**Background**

A truck builder needs a six-speed manual gearbox for a heavy truck that starts fully laden on hills. The drivers already know how to double-clutch. The gearbox bolts to the engine, encloses the clutch and drives the propeller shaft. It must earn its price over a long working life: a middle-priced product.

**Goals**

- Carry the engine's full 1,220 N m in every gear, reverse included.
- Lowest forward ratio at least 8:1, top gear direct, no step between gears above 1.8. Reverse at least as low as first.
- One hand lever. Drivers push its knob with up to 150 N. No handling of it may engage two gears at once.
- The clutch can be inspected with the gearbox in place.
- Stock power take-offs bolt on and mesh: SAE six-bolt on the right, SAE eight-bolt below.

**Constraints**

- 1,500 a year.
- Engine: SAE 1 flywheel housing, pilot 511.2 mm, twelve bolts on 530.2 mm.
- Clutch: 1 3/4 inch SAE 10C hub; 30 mm pilot bearing in the flywheel.
- Propeller shaft flange: 196.85 mm spigot and eight 3/8 inch bolts on 184.15 mm. Its middle is hollow, 90 mm wide and 20 mm deep.
- Nothing more than 890 mm behind the engine face, or 325 mm to either side of the crankshaft axis.
- From 200 mm behind the engine face, nothing more than 225 mm below that axis.
- At most 330 kg without oil.
- The truck has compressed air at 6 bar or more.
- Road dirt, water and salt outside; the oil stays in.

**Design reasoning**

## What 1,220 N m becomes on its way back

The lowest reverse multiplies engine torque most, so it sizes the rear end. With the ratios chosen below, that is 1,220 × 10.46 = 12.8 kN m at the output. The other limits are room: 890 mm of length, 325 mm to each side and 225 mm below the axis.

## Fitting the gears into that room

| Choice | Alternative | Why it loses |
|---|---|---|
| Two countershafts, each with half the load | One countershaft at the same 150 mm centres | Twice the tooth load needs twice the face width. The six faces add up to 213 mm, so the gearbox grows from 808 to 1,021 mm |
| Three speeds times a two-speed range | Six speeds in one section | With a 1.4:1 drive pair, 8:1 needs 5.7:1 in one pair. Of 60 teeth, that leaves fewer than 9 for the pinion; below about 12, a 25° tooth is undercut |
| Countershafts at the sides | One above, one below | The lower drive gear would reach 150 + 92.5 = 242 mm down |
| Range shifted by air | A second hand lever | The brief allows one |

Larger centres would win back some length for a single countershaft. But each mainshaft gear would then push on its shaft with the full mesh load and need a bearing. Between two opposite countershafts the forces cancel, so the gears float with 0.5 mm of clearance round the 50 mm mainshaft.

## Ratios from 60 teeth

Module 5 and 150 mm centres give 60 teeth a pair:

- drive 25/35, second 32/28, first 38/22
- range 25/35 and 44/16
- reverse 33/17, through a 27-tooth idler

Forward ratios are 9.31, 6.16, 3.85, 2.42, 1.60 and 1.00; reverse has 10.46 and 2.72. Both counts of each 60-tooth pair are odd, or both even. Two like countershafts, keyed in line with a tooth, therefore mesh on opposite sides.

The countershafts lie on a line tilted 20°. The idlers share the axes of the auxiliary countershafts, 43° further round, so one bore in the inner wall serves both.

The low pinion is the hardest-worked gear. In low reverse, each auxiliary countershaft carries 3,316 / 2 × 1.4 = 2,321 N m, or 58 kN at its 40 mm pitch radius. Over a 50 mm face, with a Lewis factor of about 0.336, the root sees 58,000 / (50 × 5 × 0.336) = 690 MPa before shock. That calls for case-hardened steel.

The output shaft's 54.6 mm necks see 16T/πd³ = 400 MPa in shear. Their corners have 3 mm radii; with a notch factor of about 1.6 they see 640 MPa. Merely tempered, 42CrMo4 this thick yields at about 650 / √3 = 375 MPa, so the necks, their corners and the splines beside them, whose 55 mm roots see 390 MPa, are induction hardened to 54 HRC, 6 mm deep from neck and root. This skin yields above 1,400 / √3 = 808 MPa. Below it the necks see 400 × 21.3 / 27.3 = 312 MPa, and the splines less, which the tempered core bears.

## Changing gear, and never two at once

The front section has plain sliding clutches, since the drivers double-clutch. Each slides 13 mm: 4 mm to reach a gear and 9 mm into its teeth.

The lever rocks on a 42 mm ball and picks one of two bars. Its arms are 375 and 115 mm, so 150 N at the knob becomes 490 N at a bar. A 17 mm interlock pin lies in the 14 mm gap between the bars, so it always stands in at least one bar's notch.

The range clutch has a synchronizer with brass cones, because the driver can't match speeds there by hand. A 70 mm piston at 4.1 bar, regulated from the truck's 6, moves it 20 mm. The weaker side, less the 22 mm bar, gives 0.41 × 3,470 = 1,420 N. The driver preselects the range with a button. Pins from the shift bars block the air valve while a gear is engaged, so the range changes only in neutral.

## What the main pieces are made of at 1,500 a year

This volume pays for patterns and forging dies, but not for die casting.

| Pieces | Material | Process | What it asks of the shape |
|---|---|---|---|
| Case, rear plate, shift bar housing, tower, cast covers, range cylinder | Cast iron | Sand cast, machined | Draft, fillets, 3 mm of stock; bores of one shaft cut together |
| Clutch housing | Aluminium A356 | Sand cast, machined | An open cone that draws along the axis |
| Gears, clutches, countershafts, input shaft, shift bars, pins | 16MnCr5 | Forged or turned, teeth cut, carburized | Run-out for the hob |
| Mainshaft, output shaft, output flange, lever | 42CrMo4 | Turned or forged, hardened or tempered | Run-out for the hob; radii in the output shaft's necks |
| Yokes, range bar | C45 | Forged; turned | One parting plane; stock diameter |
| Synchronizer rings | Brass CW617N | Hot stamped, turned | Pins pressed in |
| Flat covers | Steel S235 | Laser cut | One thickness |
| Gaskets | Card | Die cut | Wide webs |

The clutch housing is a large, thin skin, where iron would weigh 2.7 times as much. Steel washers spread the load of its nuts and screws. A hand hole of 118 × 96 mm below gives access to the clutch.

Bearings, seals, circlips, screws, plugs, fittings, air regulator and button valve are bought. Lip seals close both shafts.

## Getting it together

1. Pass the bare countershafts into the case from the rear. Stand each on an anvil through the open rear and press its gears on singly; a finished shaft is too long to tilt in.
2. Fit drive gear, input shaft, idlers and countershaft bearings.
3. Lower in the mainshaft gears and sliding clutches, and pass the mainshaft through. Rear washers picked by thickness set each gear's end play.
4. Fit the auxiliary drive gear. Build the range section on the rear plate and attach it whole.
5. Add output flange, front cover and clutch housing.
6. Set the shift bar housing's yokes into the clutches, then add the tower and lever.
7. Fit air valve, hoses, covers and plugs.

## Against the brief

| Target | Verdict |
|---|---|
| 1,220 N m in every gear | To be tested, in low reverse: the low pinion at 690 MPa, and the output necks at 640 MPa in a skin that yields above 808 MPa and 312 MPa in a core that yields at 375 MPa; both without shock. Shock, tooth fatigue and the spline roots' notches have to be worked out first; a shortfall needs a wider face or thicker shaft |
| Lowest 8:1, direct top, steps up to 1.8 | Met: 9.31, 1.00, largest step 1.60 |
| Reverse as low as first | Met: 10.46 |
| One lever, 150 N at the knob | To be tested; the lever's neck sees 93 MPa and yields above 650 |
| Never two gears at once | Met: the interlock pin is 3 mm longer than the gap |
| Clutch inspected in place | Met through the 118 × 96 mm hand hole |
| Stock take-offs bolt on and mesh | Missed: they bolt on but don't mesh |
| Engine, clutch and propeller shaft interfaces | Sizes met: 44.3 mm spline in the 44.45 mm hub, 29.97 mm nose in the 30 mm bearing; the nut stands 12 mm and the shaft's end 16 mm into the 20 mm deep hollow. The 511.2 and 196.85 mm pilots still need toleranced fits |
| 890 mm long | Met: 808 mm |
| 325 mm to each side | Met: 279 mm, over the side cover's screws |
| 225 mm below the axis | Met: 198 mm, at the drain plug |
| 330 kg | To be weighed; estimated at 295 kg |
| Oil in, dirt out | To be tested; before that, the blackened screws and nuts need zinc flake against salt, the hand hole cover's slot a shield, and unused cross-shaft bores plugs |
| Long life, middle price | Not shown: tooth and bearing lives need the truck's hours in each gear; costs have to be worked out |

**Take-offs.** My take-off gears have module 4, and the openings stand 36 and 40 mm from their pitch lines, further out than SAE sets them. As drawn, a take-off must be made for this gearbox. For stock ones, the take-off gears must get SAE's tooth pitch and pressure angle, and the openings SAE's distances, before the case's patterns are made; tooth counts and the room left inside the case have to be worked out, and the model doesn't have these changes yet.

**Other weak spots**

- A bar's detent may not pull it home over the last 2 mm. The driver's hand can take it to its stop, but this stays open: the pull has to be worked out against friction, and may need a stiffer spring.
- The air valve's spring has little in hand over the friction of its O-rings. They are to be fitted with silicone grease; a cold test is still to be done, and a spool that sticks needs more spring force.
- The two long clutch housing screws stand close to the wall; a hand socket fits, a robot's gripper doesn't.
- The inner wall's middle boss is heavy for a casting. A first one must be cut open there; pores would call for a chill.

design.py (build123d, millimetres) builds the pieces and their assembly, and ends with product, the parts list, where each made piece names the folder of its shop programs. Its other words: bodies: what moves as one, the first standing still; joins: how the copies of a body hold; joints: a tree, each at 0 in the pose drawn; holds_by: the pair that keeps a setting, or hand, or load; flexible: thin and springy; couples: gears, screws, belts and cables; followers: pushed along until they touch; springs: their two ends; cables: drawn only; order: each copy with the way it comes from, and how far; show: about six seconds of the product at work; stands: false if it is held, hung or bolted down; mounted: what a wall, door or bench holds; part_of: the larger machine; yearly: how many are made in a year; spec: the ratings, loads, sizes and flows of such a product; turn: leaves its place by turning; aside: pushed off its place meanwhile; tolerances: datums, sizes and fits that matter, by piece. Part 1 of 3:

FILE: design.py
"""Six-speed twin countershaft truck transmission: a three-speed front section and an air-shifted range section."""
from functools import cache
from math import acos, asin, atan2, cos, degrees, hypot, pi, radians, sin, sqrt, tan

from build123d import *


def polar(radius, angle):
    return radius * cos(radians(angle)), radius * sin(radians(angle))


def ring_of(radius, count, start=0):
    return [polar(radius, start + k * 360 / count) for k in range(count)]


def grid(us, vs):
    return [(u, v) for u in us for v in vs]


# Stations (_X) run along the main axis from the engine face; pairs are (y, z) from that axis.
HEIGHT = 276  # of the main axis over the floor
GASKET, WALL, STOCK, EDGE, DRAFT = 0.5, 7, 3, 0.8, 1.1
PITCH = {6: 1, 8: 1.25, 10: 1.5, 12: 1.75, 16: 2}
CLEAR = {6: 6.6, 8: 9, 10: 11, 12: 14, 16: 18}
HEXAGON = {6: (10, 4), 8: (13, 5.3), 10: (16, 6.4), 12: (18, 7.5), 16: (24, 10)}  # across flats, head
CIRCLIP = {22: (21, 1.2, 2.8), 45: (42.5, 1.75, 4.7), 50: (47, 2, 5.1), 65: (62, 2.5, 6.3)}  # DIN 471: groove, thickness, width
PORT, PORT_DEPTH, AIRWAY, AIR = 10, 8, 4, 4.1  # M10 x 1 air ports; bar

# Gearing: 9.31, 6.16, 3.85, 2.42, 1.60 and 1.00 forward, 10.46 and 2.72 in reverse
MODULE, PRESSURE_ANGLE, BACKLASH, CENTRES = 5, 25, 0.2, 150
DRIVE, SECOND, FIRST, REVERSE, LOW = (25, 35), (32, 28), (38, 22), (33, 17), (44, 16)  # teeth: main axis, countershaft
IDLER = 27
PTO_MODULE, PTO_LEFT, PTO_RIGHT, PTO_WIDTH = 4, 47, 45, 22
SPLINE_MODULE, MAIN_SPLINE, OUTPUT_SPLINE, RUN_OUT = 2, 23, 30, 19
MAIN_D, OUTPUT_D = SPLINE_MODULE * (MAIN_SPLINE + 2), SPLINE_MODULE * (OUTPUT_SPLINE + 2)
COUNTER_ANGLE = 20  # the right countershaft lies above the main axis, the left one below
AUX_ANGLE = COUNTER_ANGLE - 2 * degrees(asin(MODULE * (REVERSE[1] + IDLER) / 4 / CENTRES))  # idlers and auxiliary countershafts
COUNTERS, AUXES, AXIS = ring_of(CENTRES, 2, COUNTER_ANGLE), ring_of(CENTRES, 2, AUX_ANGLE), (0, 0)  # right, left
DRIVE_X, SECOND_X, FIRST_X, REVERSE_X = (206, 238), (282, 314), (354, 394), (438, 468)
AUX_X, LOW_X = (518, 547), (605, 655)
FRONT_CLUTCH_X, REAR_CLUTCH_X = (DRIVE_X[1] + SECOND_X[0]) / 2, (FIRST_X[1] + REVERSE_X[0]) / 2
DOGS, DOG_D, DOG_ROOT, DOG_GAP, DOG_POINT, DOG_LENGTH, RECESS = 18, 87, 74, 7.5, 2, 10, 17  # clutching teeth
CLUTCH_LENGTH, GROOVE_D, GROOVE, THROW = 36, 62, 10, 13
WASHER, END_PLAY, FLOAT, TIGHT, FIT, FORK_PLAY = 3, 0.2, 0.5, 0.06, 0.02, 0.8
SEAT_D, JOURNAL_D, HUB_D, KEY = 55, 45, 65, (16, 10, 6)  # key DIN 6885: width, height, depth in the shaft
BORE, ROLLER, BALL, TAPER, SNAP, SNAP_D = 100, 25, 18, 56, (3.5, 6), 107  # bearings: widths, and their snap ring
QUILL, IDLER_NEEDLES, CUP_FIT = (25, 32, 20), (40, 47, 20), 0.04  # needle bearings HK2520 and HK4020
CONE, CONE_D, CONE_ANGLE, RANGE_THROW = 10, 104, 7, 20  # synchronizer
SYNCHRO_D, SYNCHRO_WIDTH, SYNCHRO_GROOVE, RING_D, BLOCKER_D, BLOCKER_DEPTH = 176, 16, (156, 8), 166, 10, 7
BLOCKER_R, BLOCKER_TURN, BLOCKER_WAIST, BLOCKER_HOLE = (CONE_D + RING_D) / 4, 10, 7, 10.5  # the pins stand in the middle of the rings' width
BLOCKERS = ring_of(BLOCKER_R, 6, BLOCKER_TURN)  # of the direct ring and the low ring in turn
RANGE_X = (AUX_X[1] + LOW_X[0] - RANGE_THROW) / 2  # middle of the range clutch in high range

# Case
FRONT_X, ROOM_X, INNER_X, REAR_X, TOP, ROOF, BOTTOM, FLOOR = 180, 199, (476, 505), 660, 168, 152, -185, -170
SIDE_Y, PTO_Y, VALVE_Y, WEB_X = 257, 267, -150, 486
LOBES = {  # half sections as (y, z, radius), from and to, edge radius
    "left": ([(0, 173), (-142, 170), (-142, 88, 14), (-257, 68, 122), (-257, -161, 105), (0, -169)], 174.4, 502, 24),
    "top": ([(0, 174), (-144, 171.2), (-144, 155), (0, 150)], 176, 566, 3),
    "left front": ([(0, 162), (-162, 158, 16), (-162, 0), (0, 0)], 174, 214, 5),  # it backs the hole of the upper left stud
    "take-off": ([(0, -50), (-254, -56), (-254, -100, 40), (-240, -186.5, 26), (0, -191)], 175, 372, 20),
    "idler": ([(0, 152), (-226, 146, 86), (-226, 0), (0, -6)], 424, 520, 10),
    "left rear": ([(0, 172), (-245, 166, 105), (-245, 10, 100), (-212, -92, 55), (-110, -146, 100), (0, -168)], 490, 655, 10),
    "left flange": ([(0, 173.5), (-248, 169, 30), (-248, -92, 30), (-120, -160, 60), (0, -180)], 630, 666, 4),
    "right": ([(0, 173.4), (252, 168, 105), (252, -10, 90), (110, -160, 60), (0, -167)], 174.6, 450, 12),
    "right front": ([(0, 160), (162, 156, 16), (162, -148, 30), (20, -187, 20), (0, -190)], 174.2, 210, 5),
    "sump": ([(0, -50), (110, -56), (110, -150, 40), (25, -189, 20), (0, -190.6)], 190, 368, 12),
    "right rear": ([(0, 172.5), (170, 169, 60), (244, 85, 70), (244, -164, 95), (0, -170)], 410, 652, 10),
    "right flange": ([(0, 173.8), (190, 170, 40), (254, 90, 60), (254, -176, 30), (0, -182)], 632, 665.6, 4),
}
OPENING = ((380, 0), (316, 216), 16)  # under the shift bar housing: middle, size, corner
BOTTOM_PTO, SIDE_PTO = ((278, -142), (172, 188), 26), ((265, 45), (124, 150), 22)  # SAE eight-bolt and six-bolt
PTO_RIM, PTO_COVER = 27, 5
BOTTOM_SCREWS = grid((-73, 73), (-40, 40)) + grid((-38, 38), (-81, 81))
SIDE_SCREWS = grid((-49, 49), (-40, 40)) + grid((0,), (-62, 62))
FILLER, DRAIN = (440, -64, 36, 2), (345, 0, 24, 1.5)
PLUG_TAPER, PLUG_DEPTH, PLUG_PROUD = 16, 12, 3  # the plugs taper 1 in 16, and wedge tight in their ports with sealant
LUG_X, IDLER_PILOT = (412, 434), 25  # the lugs that carry the idler shafts
STUDS = grid((-135, 135), (122,)) + grid((-120, 120), (-120,)) + [(112, -17), (-112, 17)]
SHORT_SCREWS, LONG_SCREWS, LONG_SEAT_X = [(75, 82), (-75, -82)], grid((186, -186), (-3,)), 98
COVER_SCREWS, MOUNT_STUDS = ring_of(74, 6, COUNTER_ANGLE + 30), grid((622,), (-77, 77))
RETAINER_SCREWS = [polar(78, AUX_ANGLE + a) for a in (60, 90, 120, 240, 270, 300)]
REAR_SCREWS = [(-226, 147), (-236, -40), (-190, -108), (-95, -153), (0, -169), (110, -167), (230, -152), (243, 30), (196, 140), (30, 155), (-75, 155)]
CORNER_SCREWS = REAR_SCREWS[0], REAR_SCREWS[6]  # these go right through the flange
DOWELS, DOWEL_SLIP = [(-230, -72), (236, -124)], 10.05  # in the flange's wide lower corners
LOCATORS = ring_of(114, 2, AUX_ANGLE) + ring_of(142, 2, AUX_ANGLE - 15)  # tooling holes in the front wall, shut by the gasket
MAGNETS = grid((245, 275, 305), (-15,))
# The inner wall is cored out from behind, round its bosses; the recess stays a wall's thickness inside the idler's bulge
WEB_RECESS = [(-219, 139, 79), (-219, 0, 60), (-192, -82, 37), (-104, -129, 82), (0, -150), (10, -161), (234, -154, 85), (234, 81, 60), (172, 151, 45), (0, 145)]
SNAP_GAP = 1  # under the snap rings in the inner wall: these bearings float, and the one at each shaft's other end locates it
OIL_WAY = 40, (0, -138)  # through the inner wall, so that both sections fill and drain

# Clutch housing: SAE 1 flange
FLANGE_D, FLANGE, PILOT_D, PILOT, BOLTS = 552, 10, 511.2, 4, ring_of(530.2 / 2, 12, 15)
BELL_X, BELL_WALL_X, BELL_R, BELL_BACK, BELL_WALL = FRONT_X - GASKET, 158, 254, (162, 160, -150, 40), 8  # back: half width, top, bottom, corner
CHEEKS, CHEEK_Y = ((-1, -118, 50), (1, -88, 118)), 205  # side, bottom, top
CROSS_SHAFTS, CROSS_D, CROSS_Y = [(112, 32), (120, -62)], 25, 160
POCKETS = (SNAP_D + 2, SNAP[1] - SNAP[0] - GASKET + 0.1), (BORE + 1, 13)  # hold the countershaft bearings: diameter, depth
HAND_SLOPE, HAND_PAD, HAND_HOLE, HAND_SCREWS = 42, (168, 128, 34), (118, 96, 28), grid((-72, 72), (0,))
HAND_PLANE = Plane((112, 0, -198), x_dir=(0, 1, 0), z_dir=(sin(radians(HAND_SLOPE)), 0, -cos(radians(HAND_SLOPE))))
COVER_D, COVER_X = 176, (151, 158)  # front bearing cover: nose, flange

# Input shaft: it slides in an SAE 10C hub of 1 3/4 inch (44.45 x 36.0, ways 6.9 wide) and in a 30 mm pilot bearing
NOSE_X, NOSE_D, INPUT_D, INPUT_SPLINE = (-99, -78), 29.97, 45, (10, 44.3, 6.7, 34, 60)  # teeth, outside, tooth, across floors, to
FLUTE = 4  # cutter for the spline's flanks
FRONT_BEARING_X, INNER_BEARING_X = FRONT_X - SNAP[1], INNER_X[1] + SNAP[1] - ROLLER
DRIVE_HUB_X, AUX_HUB_X = FRONT_BEARING_X - 7, INNER_X[1] - BALL - 7
INPUT_END_X, MAIN_X = DRIVE_X[1] - RECESS + 6.5, (DRIVE_X[0] + 0.5, AUX_X[1] + CONE - RECESS + 6.5)

# Rear plate and what it carries
PLATE_X, BOSS_D = (REAR_X + GASKET, 676), 172
TAPER_X = LOW_X[1] + END_PLAY + 3.5
BOSS_X, FLANGE_X = TAPER_X + TAPER - SNAP[1], (TAPER_X + TAPER, 784, 794)  # flange: hub, nut seat, face
TROUGH, OIL_CHANNEL = ((0, 76), 40, 8), ((0, 56), 12, 30)  # place, width, depth: they catch the splash and lead it between the taper bearings
REAR_COVER_SCREWS, REAR_COVER = ring_of(72, 6, AUX_ANGLE + 30), (14, 26)
OUTPUT_FLANGE_D, FLANGE_PILOT, FLANGE_BOLTS, FLANGE_HOLE = 203.2, (196.85, 2), ring_of(184.15 / 2, 8), 10  # companion flange for a 1710 series propeller shaft
CAP, CAP_FLANGE, CAP_HEIGHT, CAP_SCREWS = 120, 12, 21, grid((-47, 47), (-47, 47))
CYLINDER_AT, CYLINDER_D, CYLINDER_BORE, CYLINDER_SCREWS = polar(CENTRES, 45), 108, 70, ring_of(44, 4, 45)
CYLINDER_X, PISTON = (622, PLATE_X[1] + GASKET, 696), 16  # nose, joint, floor
CYLINDER_END, LID, AIR_ROOM = CYLINDER_X[2] + PISTON + RANGE_THROW - GASKET, 28, 52
PORT_X = CYLINDER_X[2] - 8, CYLINDER_END + GASKET + 12  # low range, high range
REGULATOR_SCREWS, REGULATOR_AT = grid((-45, -10), (122,)), (715, -75, 198)

# Shift bar housing, tower and lever
HOUSING, HOUSING_Z = ((375, 0), (374, 282), 16), (TOP + GASKET, TOP + GASKET + 12)
TOP_SCREWS = grid([213 + 83 * k for k in range(5)], (-127, 127)) + [(205, 0)] + grid((550,), (-64, 0, 64))
BAR_D, BAR_Y, BAR_Z, BAR_X, BAR_PLAY = 22, 18, 128, (250, 514), 0.06
TOWER_X, BLOCK, JAW_Z, TIP_D, TIP_Z, GATE = 436, 28, (145, 162), 16, 153, 19
BAR_LUGS = (296, 327), (TOWER_X + BLOCK / 2 + THROW, 496)
LOCK_X, LOCK_D, LOCK_LIFT, DETENT_X, DETENT_D, NOTCH = 311, 10, 3, 484, 10, (2.5, 3)  # notch: depth, floor
WINDOW, BREATHER_AT = ((TOWER_X, -GATE / 2), (48, 42), 11), (520, 70)
YOKE_HUB, SCREW_BOSS, SCREW_OFFSET, DIMPLE, LOCKSCREW = (36, 20), 22, 12, 2, 12  # hub: diameter, length behind the fork; the boss reaches so far from the bar's axis
TOWER_BASE, TOWER_SCREWS, TOWER_Z = (132, 152, 14), grid((-52, 52), (-62, 62)), (HOUSING_Z[1] + GASKET, 193, 276, 293)
PIVOT_Z, PIVOT_D, PIVOT_BORE, PIVOT_PIN, CLIP_Z = 268, 42, 52, 8, 224
LEVER_D, LEVER_TOP, LINE_RING_Z, CONTROL_Z = 22, 640, 370, 520
TILT, LEAN = (degrees(asin(s / (PIVOT_Z - TIP_Z))) for s in (THROW, GATE))

# Air valve
VALVE_X, VALVE_Z, VALVE = (276, 400), (106, 166), 38
VALVE_FACE = VALVE_Y - GASKET
SPOOL_Y, SPOOL_D, SPOOL_X, SPOOL_THROW = VALVE_FACE - 18, 18, (303, 392), 10
VALVE_SCREWS = grid((285, 391), (157,)) + grid((314, 391), (112.5,))
SUPPLY_X, FEED_X, VENTS_X = 298, 350, (330, 370)
OUTLETS = [(FEED_X - SPOOL_THROW, BAR_Z - 6), (FEED_X + SPOOL_THROW, BAR_Z + 6)]  # low range, high range
# The O-rings cross the outlets, so each opens into the spool's bore by four holes that are finer than their cord
FINE_HOLE, FINE_HOLES = 1.5, [(x + u, BAR_Z + side * v) for (x, _), side in zip(OUTLETS, (-1, 1)) for u, v in grid((-1.2, 1.2), (2.7, 5.1))]
SPOOL_SEALS = FEED_X - SPOOL_THROW / 2, FEED_X + 1.5 * SPOOL_THROW, SPOOL_X[1] - 7
END_CAP, END_CAP_FLATS = (20, 1.5, 8, 8), 27  # thread, pitch, its length, head


# ---------------------------------------------------------------- features
def outline(corners):
    """A polygon whose corners (u, v, radius) are rounded."""
    with BuildSketch() as shape:
        Polygon(*[c[:2] for c in corners], align=None)
        for u, v, radius in (c for c in corners if len(c) == 3):
            fillet(shape.vertices().sort_by_distance((u, v, 0))[0], radius)
    face = shape.face()
    return face if face.normal_at().Z > 0 else -face


def panel(middle, size, corner, inset=0):
    with BuildSketch() as shape:
        with Locations(middle):
            RectangleRounded(size[0] - 2 * inset, size[1] - 2 * inset, max(corner - inset, 11))
    return shape.face()


def disc(d, at=AXIS):
    with BuildSketch() as shape:
        with Locations(at):
            Circle(d / 2)
    return shape.face()


def prism(face, plane, length, taper=0):
    with BuildPart() as solid:
        with BuildSketch(plane):
            add(face)
        extrude(amount=length, taper=taper)
    return solid.part


def bore(plane, spots, d, depth):
    """Sinks holes into the face that lies in plane."""
    with Locations(plane), Locations(*spots):
        Cylinder(d / 2, depth, align=(Align.CENTER, Align.CENTER, Align.MAX), mode=Mode.SUBTRACT)


def tapped(plane, spots, d, depth, pitch=None):
    pitch = pitch or PITCH[d]
    bore(plane, spots, d, depth)
    bore(plane, spots, d - pitch, depth + 2 * pitch)


def facing_rear(x):
    return Plane.YZ.offset(x)


def facing_front(x):
    return Plane((x, 0, 0), x_dir=(0, -1, 0), z_dir=(-1, 0, 0))


def from_front(spots):
    return [(-y, z) for y, z in spots]


def shifted(spots, middle, turn=0):
    return [tuple(m + p for m, p in zip(middle, polar(hypot(*s), degrees(atan2(s[1], s[0])) + turn))) for s in spots]


def section(outside, inside=None, start=0):
    """Half section (r, z) of a turned piece from rows of (diameter, to) or (diameter, diameter, to), with its edges broken."""
    def side(rows):
        ends = [start] + [row[-1] for row in rows]
        return [p for row, begin in zip(rows, ends) for p in ((row[0] / 2, begin - start), (row[-2] / 2, row[-1] - start))]

    corners = list(dict.fromkeys(side(outside) + side(inside or [(0, outside[-1][-1])])[::-1]))
    points = []
    for a, b, c in zip(corners[-1:] + corners, corners, corners[1:] + corners[:1]):
        come, go = Vector(*b) - Vector(*a), Vector(*c) - Vector(*b)
        if b[0] and come.cross(go).Z > 0 and abs(come.dot(go)) < 1e-6 and min(come.length, go.length) > 3 * EDGE:
            points += [tuple(Vector(*b) + step.normalized() * EDGE)[:2] for step in (-come, go)]
        else:
            points.append(b)
    return points


def turned(points):
    with BuildPart() as piece:
        with BuildSketch(Plane.XZ):
            add(outline(points))
        revolve(axis=Axis.Z)
    return piece.part


def clip_groove(d, x, fit=0):
    """Rows for a shaft of diameter d that has a circlip's groove from x on."""
    return [(d + fit, x), (CIRCLIP[d][0], x + CIRCLIP[d][1] + 0.1)]


def o_ring_groove(d, x, cord, squeeze=0.2):
    """Rows for a shaft of diameter d that has an O-ring about x."""
    return [(d, x - 0.6 * cord), (d - 2 * (1 - squeeze) * cord + BAR_PLAY, x + 0.6 * cord)]


def tip_d(teeth, module=MODULE):
    return module * (teeth + 2)


def root_d(teeth, module=SPLINE_MODULE):
    return module * (teeth - 2.5)


def tooth_gaps(teeth, module, start, end):
    """What the hob takes away: root fillets and involute flanks, with a tooth on +X."""
    r, slope, tip = module * teeth / 2, radians(PRESSURE_ANGLE), 0.2 * module
    half, deep = pi * module / 4 + BACKLASH / 2 / cos(slope), tip - 1.25 * module

    def generated(x, y, normal):
        reach = -y / tan(normal)
        return polar(hypot(reach, r + y), degrees(atan2(reach, r + y) - (reach - x) / r))

    across = half + deep * tan(slope) - tip / cos(slope)
    root = [generated(across + tip * cos(a), deep - tip * sin(a), a) for a in (pi / 2, 0.7, slope)]
    low = deep - tip * sin(slope)
    flank = root[-1:] + [generated(half + y * tan(slope), y, slope) for y in (low * 0.7, low * 0.35, 0, module / 2, 1.05 * module)]
    with BuildPart() as gaps:
        with BuildSketch(Plane.XY.offset(start)):
            with BuildLine() as gap:
                ThreePointArc(*root)
                Spline(*flank)
                Line(flank[-1], (r + 2 * module, 0))
                Line(root[0], (root[0][0], 0))
                mirror(about=Plane.XZ)
            with PolarLocations(0, teeth, 180 / teeth):
                add(Face(gap.wire()))
        extrude(amount=end - start, dir=(0, 0, 1))
    return gaps.part


def spline_bore(teeth, turn=0):
    """Outline of the broach for a hub on a hobbed spline."""
    r, slope = SPLINE_MODULE * teeth / 2, radians(PRESSURE_ANGLE)
    radii = r - SPLINE_MODULE + 0.2, r - 0.4, r + 0.8, r + SPLINE_MODULE + 0.2
    rolled = [acos(r * cos(slope) / q) for q in radii]
    flank = [(q, degrees(pi / 2 / teeth + tan(slope) - slope - tan(a) + a)) for q, a in zip(radii, rolled)]
    return [polar(q, turn + k * 360 / teeth + a) for k in range(teeth) for q, a in [(q, -a) for q, a in flank] + flank[::-1]]


def spline_minor(teeth):
    return SPLINE_MODULE * (teeth - 2) + 0.4


def dog_bore(turn):
    """Outline of the clutching teeth inside a gear that stands at turn."""
    nose, middle, wall = DOG_GAP / 2 - 0.3, (DOG_ROOT + DOG_GAP) / 2, DOG_D / 2 + 0.2
    tooth = [(wall, -nose), *[(middle - nose * sin(radians(a)), -nose * cos(radians(a))) for a in (0, 35, 70, 110, 145, 180)], (wall, nose)]
    return [p for k in range(DOGS) for p in shifted(tooth, AXIS, k * 360 / DOGS - turn)]


def dog_gaps(length):
    """The gaps in a clutch's end; their mouths flare, so that the teeth are pointed and find their way in."""
    with BuildPart() as gaps:
        for flare, depth, taper in ((0, length, 0), (DOG_POINT, DOG_POINT + 1, 45)):
            with BuildSketch():
                with PolarLocations(DOG_ROOT / 2 + 10, DOGS):
                    SlotOverall(20 + 2 * flare, DOG_GAP + 2 * flare)
            extrude(amount=depth, taper=taper)
    return gaps.part


def meshed(turn, teeth, direction, other):
    """Where a gear of other teeth stands, in direction from one that stands at turn."""
    return direction + 180 + 180 / other + (direction - turn) * teeth / other


# Timing: every countershaft has a tooth of each gear in line with its key.
COUNTER_TURN, AUX_TURN = COUNTER_ANGLE + 180, AUX_ANGLE + 180
IDLER_WAY = degrees(atan2(AUXES[0][1] - COUNTERS[0][1], AUXES[0][0] - COUNTERS[0][0]))
IDLER_TURNS = [meshed(COUNTER_TURN, REVERSE[1], IDLER_WAY + side, IDLER) for side in (0, 180)]
TURN = {name: meshed(COUNTER_TURN, pair[1], COUNTER_TURN, pair[0]) for name, pair in (("drive", DRIVE), ("second", SECOND), ("first", FIRST))}
TURN |= {name: meshed(AUX_TURN, pair[1], AUX_TURN, pair[0]) for name, pair in (("auxiliary", DRIVE), ("low", LOW))}
TURN["reverse"] = meshed(IDLER_TURNS[0], IDLER, AUX_TURN, REVERSE[0])

# ---------------------------------------------------------------- gears
DOG_MINOR, RELIEF_D, CONE_TIP = DOG_ROOT + 1, DOG_D + 2, CONE_D - 2 * CONE * tan(radians(CONE_ANGLE))
LOW_SEAT, LOW_RECESS, LIGHTENING = 68, 27, (ring_of(76, 8), 25)
# Gears on the main axis: teeth, their stations, station of the clutching teeth, half section, front station
MAIN_GEARS = {}
for name, (front, rear), hub, cone in (("drive", DRIVE_X, DRIVE_HUB_X, 0), ("auxiliary", AUX_X, AUX_HUB_X, CONE)):
    end = rear + cone
    outside = clip_groove(HUB_D, hub + 4.4) + [(HUB_D + FIT, hub + 7 + BALL), (HUB_D + 10, front), (tip_d(DRIVE[0]), rear)] + [(CONE_D, CONE_TIP, end)] * bool(cone)
    inside = [(spline_minor(MAIN_SPLINE), end - RECESS), (RELIEF_D, end - DOG_LENGTH), (DOG_MINOR, end)]
    MAIN_GEARS[name] = DRIVE[0], (front, rear), end - DOG_LENGTH, section(outside, inside, hub), hub

for name, teeth, (front, rear) in (("second", SECOND[0], SECOND_X), ("reverse", REVERSE[0], REVERSE_X)):
    inside = [(DOG_MINOR, front + DOG_LENGTH), (RELIEF_D, front + RECESS), (MAIN_D + FLOAT, rear)]
    MAIN_GEARS[name] = teeth, (front, rear), front, section([(tip_d(teeth), rear)], inside, front), front
inside = [(MAIN_D + FLOAT, FIRST_X[1] - RECESS), (RELIEF_D, FIRST_X[1] - DOG_LENGTH), (DOG_MINOR, FIRST_X[1])]
MAIN_GEARS["first"] = FIRST[0], FIRST_X, FIRST_X[1] - DOG_LENGTH, section([(tip_d(FIRST[0]), FIRST_X[1])], inside, FIRST_X[0]), FIRST_X[0]
LOW_HUB_X = LOW_X[0] - CONE

inside = [(DOG_MINOR, LOW_HUB_X + DOG_LENGTH), (RELIEF_D, LOW_HUB_X + RECESS), (DOG_MINOR, LOW_HUB_X + LOW_RECESS), (LOW_SEAT + FLOAT, LOW_X[1])]
MAIN_GEARS["low"] = LOW[0], LOW_X, LOW_HUB_X, section([(CONE_TIP, CONE_D, LOW_X[0]), (tip_d(LOW[0]), LOW_X[1])], inside, LOW_HUB_X), LOW_HUB_X

# Keyed gears: teeth, module, hub in front, face, hub behind
DRIVE_HUB, PTO_HUB, AUX_HUB = DRIVE_X[0] - FRONT_BEARING_X - ROLLER, (SECOND_X[0] - DRIVE_X[1] - PTO_WIDTH) / 2, 40
KEYED_GEARS = {"drive": (DRIVE[1], MODULE, DRIVE_HUB, DRIVE_X[1] - DRIVE_X[0], 0),
               "left take-off": (PTO_LEFT, PTO_MODULE, PTO_HUB, PTO_WIDTH, PTO_HUB),
               "right take-off": (PTO_RIGHT, PTO_MODULE, PTO_HUB, PTO_WIDTH, PTO_HUB),
               "second": (SECOND[1], MODULE, 0, SECOND_X[1] - SECOND_X[0], 0),
               "first": (FIRST[1], MODULE, FIRST_X[0] - SECOND_X[1], FIRST_X[1] - FIRST_X[0], 0),
               "auxiliary": (DRIVE[1], MODULE, DRIVE_HUB, AUX_X[1] - AUX_X[0], AUX_HUB)}
KEYWAY, KEYWAY_TO = KEY[0] + 0.06, SEAT_D / 2 + KEY[1] - KEY[2] + 0.3
IDLER_WIDTH = REVERSE_X[1] - REVERSE_X[0]
IDLER_SECTION = section([(tip_d(IDLER), IDLER_WIDTH)], [(IDLER_NEEDLES[1] - CUP_FIT, IDLER_WIDTH)])


def make_main_gear(name):
    teeth, (front, rear), dogs, points, start = MAIN_GEARS[name]
    with BuildPart() as gear:
        add(turned(points))
        add(tooth_gaps(teeth, MODULE, front - start, rear - start), mode=Mode.SUBTRACT)
        add(prism(outline(dog_bore(TURN[name])), Plane.XY.offset(dogs - start), DOG_LENGTH), mode=Mode.SUBTRACT)
        if name in ("drive", "auxiliary"):
            add(prism(outline(spline_bore(MAIN_SPLINE, -TURN[name])), Plane.XY, dogs - start), mode=Mode.SUBTRACT)
        if name == "low":
            bore(Plane.XY.offset(rear - start), *LIGHTENING, rear - front)
    return gear.part


def keyed_section(name):
    teeth, module, front, face, rear = KEYED_GEARS[name]
    rows = [(SEAT_D + 21, front)] * bool(front) + [(tip_d(teeth, module), front + face)] + [(SEAT_D + 21, front + face + rear)] * bool(rear)
    return section(rows, [(SEAT_D, front + face + rear)])


def make_keyed_gear(name):
    teeth, module, front, face, rear = KEYED_GEARS[name]
    with BuildPart() as gear:
        add(turned(keyed_section(name)))
        add(tooth_gaps(teeth, module, front, front + face), mode=Mode.SUBTRACT)
        Box(KEYWAY_TO, KEYWAY, front + face + rear, align=(Align.MIN, Align.CENTER, Align.MIN), mode=Mode.SUBTRACT)
    return gear.part


def make_idler():
    with BuildPart() as gear:
        add(turned(IDLER_SECTION))
        add(tooth_gaps(IDLER, MODULE, 0, IDLER_WIDTH), mode=Mode.SUBTRACT)
    return gear.part


# ---------------------------------------------------------------- shafts
MAIN_NECK, OUTPUT_NECK, NECK_RADIUS = root_d(MAIN_SPLINE) - 0.4, root_d(OUTPUT_SPLINE) - 0.4, 3  # the output necks carry the whole torque: they, their corners and the splines beside them are induction hardened to 54 HRC, 6 mm deep from neck and root
INPUT_SECTION = section([(NOSE_D, NOSE_X[1]), (INPUT_SPLINE[1], INPUT_SPLINE[4] + 8), (INPUT_SPLINE[1], INPUT_D, INPUT_SPLINE[4] + 10), (INPUT_D, DRIVE_HUB_X - 4), (MAIN_D + 6, DRIVE_HUB_X), (MAIN_NECK, DRIVE_HUB_X + RUN_OUT),
                         *clip_groove(MAIN_D, DRIVE_X[1] - RECESS), (MAIN_D, INPUT_END_X)], [(0, MAIN_X[0] - 2), (QUILL[1] - CUP_FIT, INPUT_END_X)], NOSE_X[0])
WEBS = (SECOND_X[0] + RECESS, SECOND_X[1]), (FIRST_X[0], FIRST_X[1] - RECESS), (REVERSE_X[0] + RECESS, REVERSE_X[1])
WASHERS_X = [x for front, rear in WEBS for x in (front - END_PLAY / 2 - WASHER, rear + END_PLAY / 2)]
CLIPS_X = [x + (WASHER if k % 2 else -CIRCLIP[50][1]) for k, x in enumerate(WASHERS_X)] + [AUX_HUB_X - CIRCLIP[50][1], AUX_X[1] + CONE - RECESS]
# The gears' circlips bear on the outer walls of their grooves; each gear's rear washer is picked by thickness to set its end play
GROOVES_X = [x - 0.1 * (k % 2) for k, x in enumerate(CLIPS_X[:-2])] + [x - 0.05 for x in CLIPS_X[-2:]]
MAIN_SECTION = section([(QUILL[0], INPUT_END_X + 1), *[row for x in GROOVES_X for row in clip_groove(MAIN_D, x)], (MAIN_D, MAIN_X[1])], start=MAIN_X[0])
COUNTER_X, PINION_X = (FRONT_BEARING_X - 5.5, INNER_BEARING_X + ROLLER + 5.5), (REVERSE_X[0] - 2, REVERSE_X[1] + 2)
COUNTER_KEY = DRIVE_X[0], 180  # from, length
COUNTER_SECTION = section([*clip_groove(JOURNAL_D, FRONT_BEARING_X - 1.85), (JOURNAL_D + FIT, FRONT_BEARING_X + ROLLER), (SEAT_D + TIGHT, FIRST_X[1]), (66, PINION_X[0]),
                           (tip_d(REVERSE[1]), PINION_X[1]), (58, INNER_BEARING_X), *clip_groove(JOURNAL_D, INNER_BEARING_X + ROLLER, FIT), (JOURNAL_D, COUNTER_X[1])], start=COUNTER_X[0])
AUX_BEARING_X, LOW_PINION_X = PLATE_X[1] + SNAP[1] - ROLLER, (LOW_X[0] - MODULE, LOW_X[1] + 1)
AUX_KEY = AUX_X[0] - 4, 70
AUX_SECTION = section([(JOURNAL_D + FIT, INNER_BEARING_X + ROLLER), (SEAT_D + TIGHT, AUX_X[1] + AUX_HUB), (64, LOW_PINION_X[0]), (tip_d(LOW[1]), LOW_PINION_X[1]), (58, AUX_BEARING_X),
                       *clip_groove(JOURNAL_D, AUX_BEARING_X + ROLLER, FIT), (JOURNAL_D, AUX_BEARING_X + ROLLER + 5.5)], start=INNER_BEARING_X)
COLLAR_X, OUTPUT_NUT = LOW_HUB_X + LOW_RECESS, (48, 2, 20)  # nut: thread, pitch, height
OUTPUT_X, OUTPUT_SPLINES = (MAIN_X[1] + 2, FLANGE_X[1] + OUTPUT_NUT[2] + 4), ((MAIN_X[1] + 2, COLLAR_X - 7 - RUN_OUT), (FLANGE_X[0] - 1 + RUN_OUT, FLANGE_X[1] - 2))
OUTPUT_SECTION = section([(OUTPUT_D, OUTPUT_SPLINES[0][1] - NECK_RADIUS), (OUTPUT_NECK, COLLAR_X - 4), (DOG_MINOR - 1, COLLAR_X), (LOW_SEAT, LOW_X[1] + END_PLAY), (HUB_D + FIT, FLANGE_X[0] - 1),
                          (OUTPUT_NECK, OUTPUT_SPLINES[1][0] + NECK_RADIUS), (OUTPUT_D, OUTPUT_SPLINES[1][1]), (OUTPUT_NUT[0] - 3, FLANGE_X[1] + 3), (OUTPUT_NUT[0], OUTPUT_X[1])], start=OUTPUT_X[0])
FLANGE_SECTION = section([(80, FLANGE_X[1] - 16), (80, 96, FLANGE_X[1] - 4), (OUTPUT_FLANGE_D, FLANGE_X[2])], [(spline_minor(OUTPUT_SPLINE), FLANGE_X[1]), (84, FLANGE_X[2])], FLANGE_X[0])


def make_input_shaft():
    teeth, outside, tooth, floors, end = INPUT_SPLINE
    with BuildPart() as shaft:
        add(turned(INPUT_SECTION))
        add(tooth_gaps(MAIN_SPLINE, SPLINE_MODULE, DRIVE_HUB_X + RUN_OUT - NOSE_X[0], INPUT_END_X - NOSE_X[0]), mode=Mode.SUBTRACT)
        for k in range(teeth):
            with BuildSketch(Plane.YZ.rotated((0, 0, k * 360 / teeth)).offset(floors / 2)):
                with Locations(*grid((-(tooth + FLUTE) / 2, (tooth + FLUTE) / 2), ((end - NOSE_X[0]) / 2,))):
                    SlotOverall(end - NOSE_X[0], FLUTE, rotation=90)
        extrude(amount=outside, mode=Mode.SUBTRACT)
    return shaft.part


def make_mainshaft():
    with BuildPart() as shaft:
        add(turned(MAIN_SECTION))
        add(tooth_gaps(MAIN_SPLINE, SPLINE_MODULE, 0, MAIN_X[1] - MAIN_X[0]), mode=Mode.SUBTRACT)
    return shaft.part


def pinion_shaft(points, start, teeth, pinion, key):
    with BuildPart() as shaft:
        add(turned(points))
        add(tooth_gaps(teeth, MODULE, pinion[0] - start, pinion[1] - start), mode=Mode.SUBTRACT)
        with BuildSketch(Plane.YZ.offset(SEAT_D / 2 - KEY[2])):
            with Locations((0, key[0] + key[1] / 2 - start)):
                SlotOverall(key[1], KEY[0], rotation=90)
        extrude(amount=KEY[1], mode=Mode.SUBTRACT)
    return shaft.part


def make_countershaft():  # the reverse pinion is too small for a bore and is cut on the shaft
    return pinion_shaft(COUNTER_SECTION, COUNTER_X[0], REVERSE[1], PINION_X, COUNTER_KEY)


def make_aux_countershaft():
    return pinion_shaft(AUX_SECTION, INNER_BEARING_X, LOW[1], LOW_PINION_X, AUX_KEY)


def make_output_shaft():
    with BuildPart() as shaft:
        add(turned([(r, z, NECK_RADIUS) if r == OUTPUT_NECK / 2 else (r, z) for r, z in OUTPUT_SECTION]))
        for front, rear in OUTPUT_SPLINES:
            add(tooth_gaps(OUTPUT_SPLINE, SPLINE_MODULE, front - OUTPUT_X[0], rear - OUTPUT_X[0]), mode=Mode.SUBTRACT)
    return shaft.part


def make_output_flange():
    length = FLANGE_X[2] - FLANGE_X[0]
    with BuildPart() as flange:
        add(turned(FLANGE_SECTION))
        add(prism(outline(spline_bore(OUTPUT_SPLINE)), Plane.XY, length), mode=Mode.SUBTRACT)
        bore(Plane.XY.offset(length), [AXIS], *FLANGE_PILOT)
        bore(Plane.XY.offset(length), FLANGE_BOLTS, FLANGE_HOLE, length)
    return flange.part


# ---------------------------------------------------------------- idler shafts, clutches and synchronizer
CUP_X = REVERSE_X[1] + 0.4, INNER_BEARING_X - 2
IDLER_THREAD = 28
IDLER_SHAFT_X = LUG_X[0] - 2 - IDLER_THREAD
IDLER_SHAFT_SECTION = section([(16, LUG_X[0] - 2), (13, LUG_X[0] + 2), (IDLER_PILOT - 0.04, REVERSE_X[0]), (IDLER_NEEDLES[0], CUP_X[1] - 6), (50, CUP_X[1] - 1)], start=IDLER_SHAFT_X)
CUP_SECTION = section([(66, INNER_X[0] - 2), (BORE - 0.06, CUP_X[1])], [(IDLER_NEEDLES[0] + 0.05, CUP_X[1] - 6), (52, CUP_X[1])], CUP_X[0])
THRUST_WASHER = IDLER_PILOT + 0.3, 60, REVERSE_X[0] - LUG_X[1]
COLLAR, RANGE_LENGTH = (CLUTCH_LENGTH - GROOVE) / 2, 34
RANGE_COLLAR, RIM = (RANGE_LENGTH - SYNCHRO_WIDTH) / 2, (SYNCHRO_WIDTH - SYNCHRO_GROOVE[1]) / 2
CLUTCH_SECTION = section([(DOG_D, COLLAR), (GROOVE_D, COLLAR + GROOVE), (DOG_D, CLUTCH_LENGTH)], [(spline_minor(MAIN_SPLINE), CLUTCH_LENGTH)])
RANGE_SECTION = section([(DOG_D, RANGE_COLLAR), (SYNCHRO_D, RANGE_COLLAR + RIM), (SYNCHRO_GROOVE[0], RANGE_LENGTH - RANGE_COLLAR - RIM), (SYNCHRO_D, RANGE_LENGTH - RANGE_COLLAR),
                         (DOG_D, RANGE_LENGTH)], [(spline_minor(OUTPUT_SPLINE), RANGE_LENGTH)])
RING_SECTION = section([(RING_D, CONE - 1)], [(CONE_D - 2 * tan(radians(CONE_ANGLE)), CONE_TIP, CONE - 1)])
BLOCKER_SEAT, BLOCKER_RAMP = BLOCKER_D + 0.03, 0.7  # the ramps hold the clutch back while a cone slips
CHANNEL, CHANNEL_SLANT, RING_PLAY = (10, 7.5, 36), 30, 0.8  # width, depth, length; the other ring's pin ends in it, so far off the floor that the idle cone runs free
SPRING_BORE = 5, 3.5, 15.5  # in line with the channel: diameter, under the ring's face, floor from the pin's axis
BLOCKER_X, WAIST = (AUX_X[1] + CONE - CHANNEL[1] + RING_PLAY, LOW_HUB_X + BLOCKER_DEPTH), RANGE_X + (RANGE_THROW + SYNCHRO_WIDTH + 0.6) / 2
BLOCKER_SECTION = section([(BLOCKER_WAIST, WAIST), (BLOCKER_WAIST, BLOCKER_SEAT, WAIST + BLOCKER_RAMP), (BLOCKER_SEAT, BLOCKER_X[1])], start=BLOCKER_X[0])
# The springs turn the direct ring ahead and the low ring back, as their cones do, so that the idle ring's ramps always stand in the clutch's way.
LEAD, LAG = (degrees((BLOCKER_HOLE - d) / 2 / BLOCKER_R) for d in (BLOCKER_SEAT, BLOCKER_WAIST))
SPRING_WAYS = [Plane((*polar(BLOCKER_R, a), CONE - 1 - SPRING_BORE[1]), x_dir=(0, 0, 1), z_dir=(*polar(1, a + 90 + CHANNEL_SLANT), 0))
               for a in (BLOCKER_TURN + between - LEAD - LAG for between in (60, 180, 300))]
CHANNELS = [[tuple(way.offset(s).origin)[:2] for s in (-CHANNEL[2], 0)] for way in SPRING_WAYS]  # mouth, pin


def clutch(points, length, collar, spline):
    with BuildPart() as sleeve:
        add(turned(points))
        with Locations(Pos(), Location((0, 0, length), (180, 0, 0))):
            add(dog_gaps(collar), mode=Mode.SUBTRACT)
        add(prism(outline(spline_bore(spline)), Plane.XY, length), mode=Mode.SUBTRACT)
    return sleeve.part


def make_sliding_clutch():
    return clutch(CLUTCH_SECTION, CLUTCH_LENGTH, COLLAR, MAIN_SPLINE)


def make_range_clutch():
    with BuildPart() as sleeve:
        add(clutch(RANGE_SECTION, RANGE_LENGTH, RANGE_COLLAR, OUTPUT_SPLINE))
        bore(Plane.XY.offset(RANGE_LENGTH), BLOCKERS, BLOCKER_HOLE, RANGE_LENGTH)
    return sleeve.part


def make_synchronizer_ring():
    with BuildPart() as ring:
        add(turned(RING_SECTION))
        bore(Plane.XY.offset(CONE - 1), BLOCKERS[::2], BLOCKER_D, BLOCKER_DEPTH)
        with BuildSketch(Plane.XY.offset(CONE - 1)):
            for mouth, pin in CHANNELS:
                SlotCenterPoint(mouth, pin, CHANNEL[0])
        extrude(amount=-CHANNEL[1], mode=Mode.SUBTRACT)
        for way in SPRING_WAYS:
            bore(way.offset(SPRING_BORE[2]), [AXIS], SPRING_BORE[0], SPRING_BORE[2])
    return ring.part


# ---------------------------------------------------------------- case
def lobe(corners, front, rear, radius):
    """One bulge of the case, with its ends drafted from the parting on the middle plane."""
    lean = tan(radians(DRAFT)) * (1 if corners[1][0] > 0 else -1)
    with BuildPart() as bulge:
        add(prism(outline(corners), facing_rear(front), rear - front))
        split(bisect_by=Plane((front, 0, 0), z_dir=(1, -lean, 0)))
        split(bisect_by=Plane((rear, 0, 0), z_dir=(-1, -lean, 0)))
        ends = bulge.faces().filter_by(lambda f: abs(f.normal_at().X) > 0.9)
        fillet([e for f in ends for e in f.edges() if abs(e.center().Y) > 0.01], radius)
    return bulge.part


def hollow(names, front, rear, high=ROOF, wall=WALL):
    """The room inside those lobes."""
    with BuildPart() as room:
        with BuildSketch(facing_rear(front)):
            add([outline(LOBES[name][0]) for name in names])
            offset(amount=-wall)
            with Locations((0, (FLOOR + high) / 2)):
                Rectangle(4 * SIDE_Y, high - FLOOR, mode=Mode.INTERSECT)
        extrude(amount=rear - front)
    return room.part


def side_plane(y):
    """The plane of a face that looks left or right; x and z lie in it."""
    return Plane.XZ.offset(-y) if y < 0 else Plane((0, y, 0), x_dir=(-1, 0, 0), z_dir=(0, 1, 0))


BOTTOM_PLANE = Plane((0, 0, BOTTOM), x_dir=(-1, 0, 0), z_dir=(0, 0, -1))
VALVE_PAD = (sum(VALVE_X) / 2, 136), (VALVE_X[1] - VALVE_X[0] + 6, 68), 4


@cache
def case_outside():
    with BuildPart() as body:
        for rows in LOBES.values():
            add(lobe(*rows))
        add(prism(panel(*VALVE_PAD), Plane.XZ.offset(135), -VALVE_Y - 135 + STOCK, 3))
        add(prism(panel(*SIDE_PTO, inset=-1), Plane.XZ.offset(-PTO_Y - STOCK), 56, -3))
        add(prism(disc(78, FILLER[:2]), Plane.XZ.offset(235), SIDE_Y - 235 + 3 + STOCK, 15))
    return body.part


@cache
def case_room():
    rear = INNER_X[1] + STOCK
    with BuildPart() as room:
        add(hollow(["left", "right"], ROOM_X, 435))
        add(hollow(["left", "take-off", "right", "sump"], ROOM_X, 356))
        add(hollow(["left", "idler", "right rear"], 435, INNER_X[0]))
        add(prism(outline(WEB_RECESS), facing_rear(WEB_X), rear - WEB_X))
        add([prism(disc(d, spot), facing_rear(WEB_X), rear - WEB_X, 3) for d, spots in ((COVER_D + 14, [AXIS]), (SNAP_D + 16, COUNTERS + AUXES)) for spot in spots], mode=Mode.SUBTRACT)
        add(hollow(["left rear", "right rear"], rear, 606, high=TOP - 13))
        add(hollow(["left rear", "right rear"], 606, REAR_X + 9, high=142, wall=10))
        add(prism(disc(tip_d(DRIVE[1]) + 6, AUXES[1]), facing_rear(rear), REAR_X + 9 - rear))
        for spot, wall in zip(AUXES, (-45, 135)):
            with BuildSketch(facing_rear(LUG_X[0])):
                with Locations(shifted([polar(16, wall)], spot)[0]):
                    SlotCenterToCenter(32, 46, rotation=wall)
                with Locations(shifted([polar(45, wall)], spot)[0]):
                    SlotCenterToCenter(50, 46, rotation=wall)
        extrude(amount=LUG_X[1] - LUG_X[0] + STOCK, mode=Mode.SUBTRACT)
        add(prism(panel(*OPENING), Plane.XY.offset(106), TOP))
        add(prism(panel(*BOTTOM_PTO, inset=PTO_RIM), Plane.XY.offset(BOTTOM - 10), 40))
        add(prism(panel(*SIDE_PTO, inset=PTO_RIM), Plane.XZ.offset(-PTO_Y - 5), 56))
        add([prism(disc(BORE - 2 * STOCK, spot), facing_rear(FRONT_X - 10), 40) for spot in (AXIS, *COUNTERS)])
        add([prism(disc(BORE - 2 * STOCK, spot), facing_rear(INNER_X[0] - 1), 40) for spot in (AXIS, *COUNTERS, *AUXES)])
        add(prism(disc(*OIL_WAY), facing_rear(INNER_X[0] - 1), 40))
    return room.part


def mirrored(spots):
    return [(-u, v) for u, v in spots]

def make_case():
    front, inner, rear, top = facing_front(FRONT_X), facing_rear(INNER_X[1]), facing_rear(REAR_X), Plane.XY.offset(TOP)
    left, right, filler = side_plane(VALVE_Y), side_plane(PTO_Y), side_plane(-SIDE_Y - 3)
    with BuildPart() as case:
        add(case_outside())
        add(case_room(), mode=Mode.SUBTRACT)
        for face in (front, rear, top, BOTTOM_PLANE, right, filler):
            split(bisect_by=face, keep=Keep.BOTTOM)
        add(prism(panel((VALVE_PAD[0][0], 141), (160, 80), 11), left, 10), mode=Mode.SUBTRACT)
        bore(front, from_front([AXIS, *COUNTERS]), BORE, 25)
        bore(front, from_front(LOCATORS), 8.5, 25)
        tapped(front, from_front(COVER_SCREWS), 10, 22)
        tapped(front, from_front(SHORT_SCREWS + LONG_SCREWS), 12, 23)
        tapped(front, from_front(STUDS), 16, 23)
        bore(inner.offset(STOCK), [AXIS], COVER_D + 6, STOCK)
        bore(inner.offset(STOCK), COUNTERS + AUXES, SNAP_D + 6, STOCK + SNAP_GAP)
        bore(inner, [AXIS], SNAP_D + 2, SNAP[1])
        bore(inner, [AXIS, *COUNTERS, *AUXES], BORE, INNER_X[1] - INNER_X[0] + 1)
        tapped(inner, RETAINER_SCREWS, 10, 17)
        bore(facing_rear(LUG_X[1] + STOCK), AUXES, 64, STOCK)
        bore(facing_rear(LUG_X[1]), AUXES, IDLER_PILOT, 24)
        tapped(rear, REAR_SCREWS, 10, 17)
        bore(rear, CORNER_SCREWS, 10, 32)
        bore(rear, DOWELS, 10 - FIT, 16)
        bore(rear, DOWELS, 9.7, 16.6)
        tapped(top, TOP_SCREWS, 10, 19)
        tapped(top, MOUNT_STUDS, 16, 30)
        tapped(BOTTOM_PLANE, mirrored(shifted(BOTTOM_SCREWS, BOTTOM_PTO[0])), 10, 18)
        bore(BOTTOM_PLANE, mirrored([DRAIN[:2]]), DRAIN[2], 19)
        tapped(right, mirrored(shifted(SIDE_SCREWS, SIDE_PTO[0])), 10, 17)
        bore(filler, [FILLER[:2]], FILLER[2], 24)
        tapped(left, VALVE_SCREWS, 6, 14)
        bore(left, [(LOCK_X, BAR_Z)], LOCK_D + 1, 20)
    return case.part


# ---------------------------------------------------------------- clutch housing
def bell_shell(inset, rear):
    """The cone from the round flange to the square back, and the cheeks that cover the countershafts."""
    half, top, bottom, corner = BELL_BACK
    with BuildPart() as shell:
        with BuildSketch(facing_rear(BELL_WALL_X + 6 - inset)) as back:
            add(panel((0, (top + bottom) / 2), (2 * half, top - bottom), corner, inset))
        angles = sorted(degrees(atan2(v.Z, v.Y)) for v in back.sketch.vertices())
        mouth = [2 * a - 45 - 90 * (a // 90) for a in angles]  # each corner fans out to twice its angle
        rim = Wire([Edge.make_circle(BELL_R - inset, facing_rear(FLANGE - inset / 2), a, b) for a, b in zip(mouth, mouth[1:] + [mouth[0] + 360])])
        add(Solid.make_loft([rim, back.sketch.wire()], ruled=True))
        if not inset:
            extrude(amount=rear - BELL_WALL_X - 6, taper=2)
        for side, low, high in CHEEKS:
            add(prism(panel((side * CHEEK_Y / 2, (low + high) / 2), (CHEEK_Y, high - low), 24, inset), facing_rear(rear), 25 - rear, -1.5))
        pad = panel(AXIS, HAND_PAD[:2], HAND_PAD[2], inset)
        seat = HAND_PLANE.offset(-14 if inset else 0)
        ahead = Plane(seat.origin - Vector(50 + inset, 0, 0), seat.x_dir, seat.z_dir)
        add(Solid.make_loft([seat * pad.outer_wire(), ahead * panel(AXIS, HAND_PAD[:2], HAND_PAD[2], inset - 2.5).outer_wire()], ruled=True))
    return shell.part


MOUTH_X = -PILOT - STOCK


def bell_room():
    with BuildPart() as room:
        add(bell_shell(BELL_WALL, BELL_WALL_X))
        add(prism(disc(2 * (BELL_R - BELL_WALL)), facing_rear(FLANGE - BELL_WALL / 2), MOUTH_X - FLANGE, -3))
        split(bisect_by=facing_rear(BELL_WALL_X), keep=Keep.BOTTOM)
        for side in (-1, 1):
            for x, z in CROSS_SHAFTS:
                add(prism(panel((side * (CROSS_Y + 30), z), (60, 42), 11), facing_rear(x - 22), BELL_X - x + 22, -1.5), mode=Mode.SUBTRACT)
            add(prism(panel((side * (CROSS_Y + 35), 3), (46, 40), 11), facing_rear(LONG_SEAT_X - 2), BELL_X - LONG_SEAT_X, -1.5), mode=Mode.SUBTRACT)
        add(prism(disc(COVER_D - 2 * STOCK), facing_rear(BELL_WALL_X - 4), 34, 2))
        add(prism(panel(AXIS, HAND_HOLE[:2], HAND_HOLE[2]), HAND_PLANE.offset(1), -21))
    return room.part


def bell_outside():
    with BuildPart() as bell:
        add(bell_shell(0, BELL_X + STOCK))
        add(prism(disc(FLANGE_D), facing_rear(FLANGE), MOUTH_X - FLANGE, -1.5))
        split(bisect_by=facing_rear(MOUTH_X))
        split(bisect_by=facing_rear(BELL_X + STOCK), keep=Keep.BOTTOM)
    return bell.part


SEAT_X = BELL_WALL_X + 2  # spot faces for nuts and screws
NUT_WASHER, SCREW_WASHER = (17, 30, 3), (13, 20, 2)  # ISO 7089 and ISO 7092: they spread the load on the aluminium


def make_clutch_housing():
    back = facing_rear(BELL_X)
    with BuildPart() as bell:
        add(bell_outside())
        add(bell_room(), mode=Mode.SUBTRACT)
        for face in (facing_front(-PILOT), back):
            split(bisect_by=face, keep=Keep.BOTTOM)
        with BuildSketch(facing_front(0)):
            Circle(FLANGE_D)
            Circle(PILOT_D / 2, mode=Mode.SUBTRACT)
        extrude(amount=PILOT, mode=Mode.SUBTRACT)
        bore(facing_front(0), BOLTS, 12, FLANGE)
        bore(back, [AXIS], COVER_D + 0.1, 30)
        for d, depth in POCKETS:
            bore(back, COUNTERS, d, depth)
        for spots, d, seat in ((STUDS, 16, SEAT_X), (SHORT_SCREWS, 12, SEAT_X), (LONG_SCREWS, 12, LONG_SEAT_X)):
            bore(back, spots, CLEAR[d], BELL_X - seat)
            bore(facing_rear(seat), spots, 2 * d, 12)
        bore(side_plane(-SIDE_Y), CROSS_SHAFTS, CROSS_D, 2 * SIDE_Y)
        tapped(HAND_PLANE, HAND_SCREWS, 8, 17)
    return bell.part


# ---------------------------------------------------------------- covers and rear plate
FRONT_SEAL, REAR_SEAL = (INPUT_D, 62, 8), (80, 100, 10)
FRONT_COVER_SECTION = section([(74, 80, COVER_X[1]), (COVER_D, BELL_X)], [(INPUT_D + 2, COVER_X[0] + 2.5), (FRONT_SEAL[1], DRIVE_HUB_X - 4), (84, FRONT_BEARING_X - END_PLAY),
                                                                          (BORE + FIT, FRONT_X - SNAP[1] + SNAP[0] - 0.1), (SNAP_D + 2, BELL_X)], COVER_X[0])
REAR_COVER_SECTION = section([(BOSS_D, REAR_COVER[0]), (120, 114, REAR_COVER[1])], [(SNAP_D + 2, SNAP[1] - SNAP[0] - GASKET + 0.1), (BORE + FIT, SNAP[1]), (REAR_SEAL[0] + 8, REAR_COVER[1] - 12), (REAR_SEAL[1], REAR_COVER[1])])
CAP_ROOMS = (SNAP_D + 2, SNAP[1] - SNAP[0] - GASKET + 0.1), (BORE + 1, SNAP[1] + 0.5), (64, CAP_FLANGE)  # diameter, depth
CYLINDER_SECTION = section([(36, CYLINDER_X[1]), (CYLINDER_D, CYLINDER_END)], [(BAR_D, CYLINDER_X[2] - 12), (AIR_ROOM, CYLINDER_X[2]), (CYLINDER_BORE, CYLINDER_END)], CYLINDER_X[0])
LID_SECTION = section([(CYLINDER_D, LID)], [(AIR_ROOM, LID - 7), (0, LID)])
RETAINER, RETAINER_BORE = 6, 88


def drilled(points, spots, d):
    with BuildPart() as cover:
        add(turned(points))
        length = max(z for r, z in points)
        bore(Plane.XY.offset(length), spots, d, length)
    return cover.part


def make_front_cover():
    return drilled(FRONT_COVER_SECTION, COVER_SCREWS, CLEAR[10])


def make_rear_cover():
    return drilled(REAR_COVER_SECTION, REAR_COVER_SCREWS, CLEAR[10])


def make_air_chamber(points, port):  # the range cylinder and its cover
    top = Plane((0, CYLINDER_D / 2 - 1, port), x_dir=(1, 0, 0), z_dir=(0, 1, 0))
    with BuildPart() as chamber:
        add(drilled(points, CYLINDER_SCREWS, CLEAR[8]))
        bore(top.offset(2), [AXIS], 16, 2)
        tapped(top, [AXIS], PORT, PORT_DEPTH + 2, 1)
        bore(top, [AXIS], AIRWAY, (CYLINDER_D - AIR_ROOM) / 2 + 2)
    return chamber.part


@cache
def cap_casting():
    with BuildPart() as cap:
        add(prism(panel(AXIS, (CAP, CAP), 13), Plane.XY.offset(CAP_FLANGE), -CAP_FLANGE - STOCK, 2))
        add(prism(disc(92), Plane.XY.offset(CAP_FLANGE), CAP_HEIGHT - CAP_FLANGE, 20))
        fillet(cap.edges().group_by(Axis.Z)[-1], 4)
        add(prism(disc(CAP_ROOMS[2][0]), Plane.XY.offset(CAP_ROOMS[2][1]), -CAP_ROOMS[2][1] - STOCK, -5), mode=Mode.SUBTRACT)
    return cap.part


def make_countershaft_cover():
    with BuildPart() as cap:
        add(cap_casting())
        split(bisect_by=Plane.XY)
        for d, depth in CAP_ROOMS[:2]:
            bore(Plane.XY.offset(depth), [AXIS], d, depth)
        bore(Plane.XY.offset(CAP_FLANGE), CAP_SCREWS, CLEAR[10], CAP_FLANGE)
    return cap.part


@cache
def rear_outline():
    left, right = (LOBES[name][0][1:] for name in ("left flange", "right flange"))
    return outline([(left[0][0], TOP, left[0][2]), *left[1:], *right[-2:0:-1], (right[0][0], TOP, right[0][2])])


CAP_SPOTS = [spot for middle in AUXES for spot in shifted(CAP_SCREWS, middle, AUX_ANGLE)]
PLATE, BOSS = PLATE_X[1] - PLATE_X[0], BOSS_X - PLATE_X[0]


@cache
def plate_casting():
    with BuildPart() as plate:
        add(prism(rear_outline(), Plane.XY.offset(-STOCK), PLATE + 2 * STOCK, 1.5))
        add(prism(disc(BOSS_D), Plane.XY.offset(BOSS + STOCK), PLATE - BOSS, -1.5))
        add([prism(disc(BORE - 3 * STOCK, spot), Plane.XY.offset(-STOCK), BOSS + 2 * STOCK, -1.5) for spot in (AXIS, *AUXES)], mode=Mode.SUBTRACT)
    return plate.part
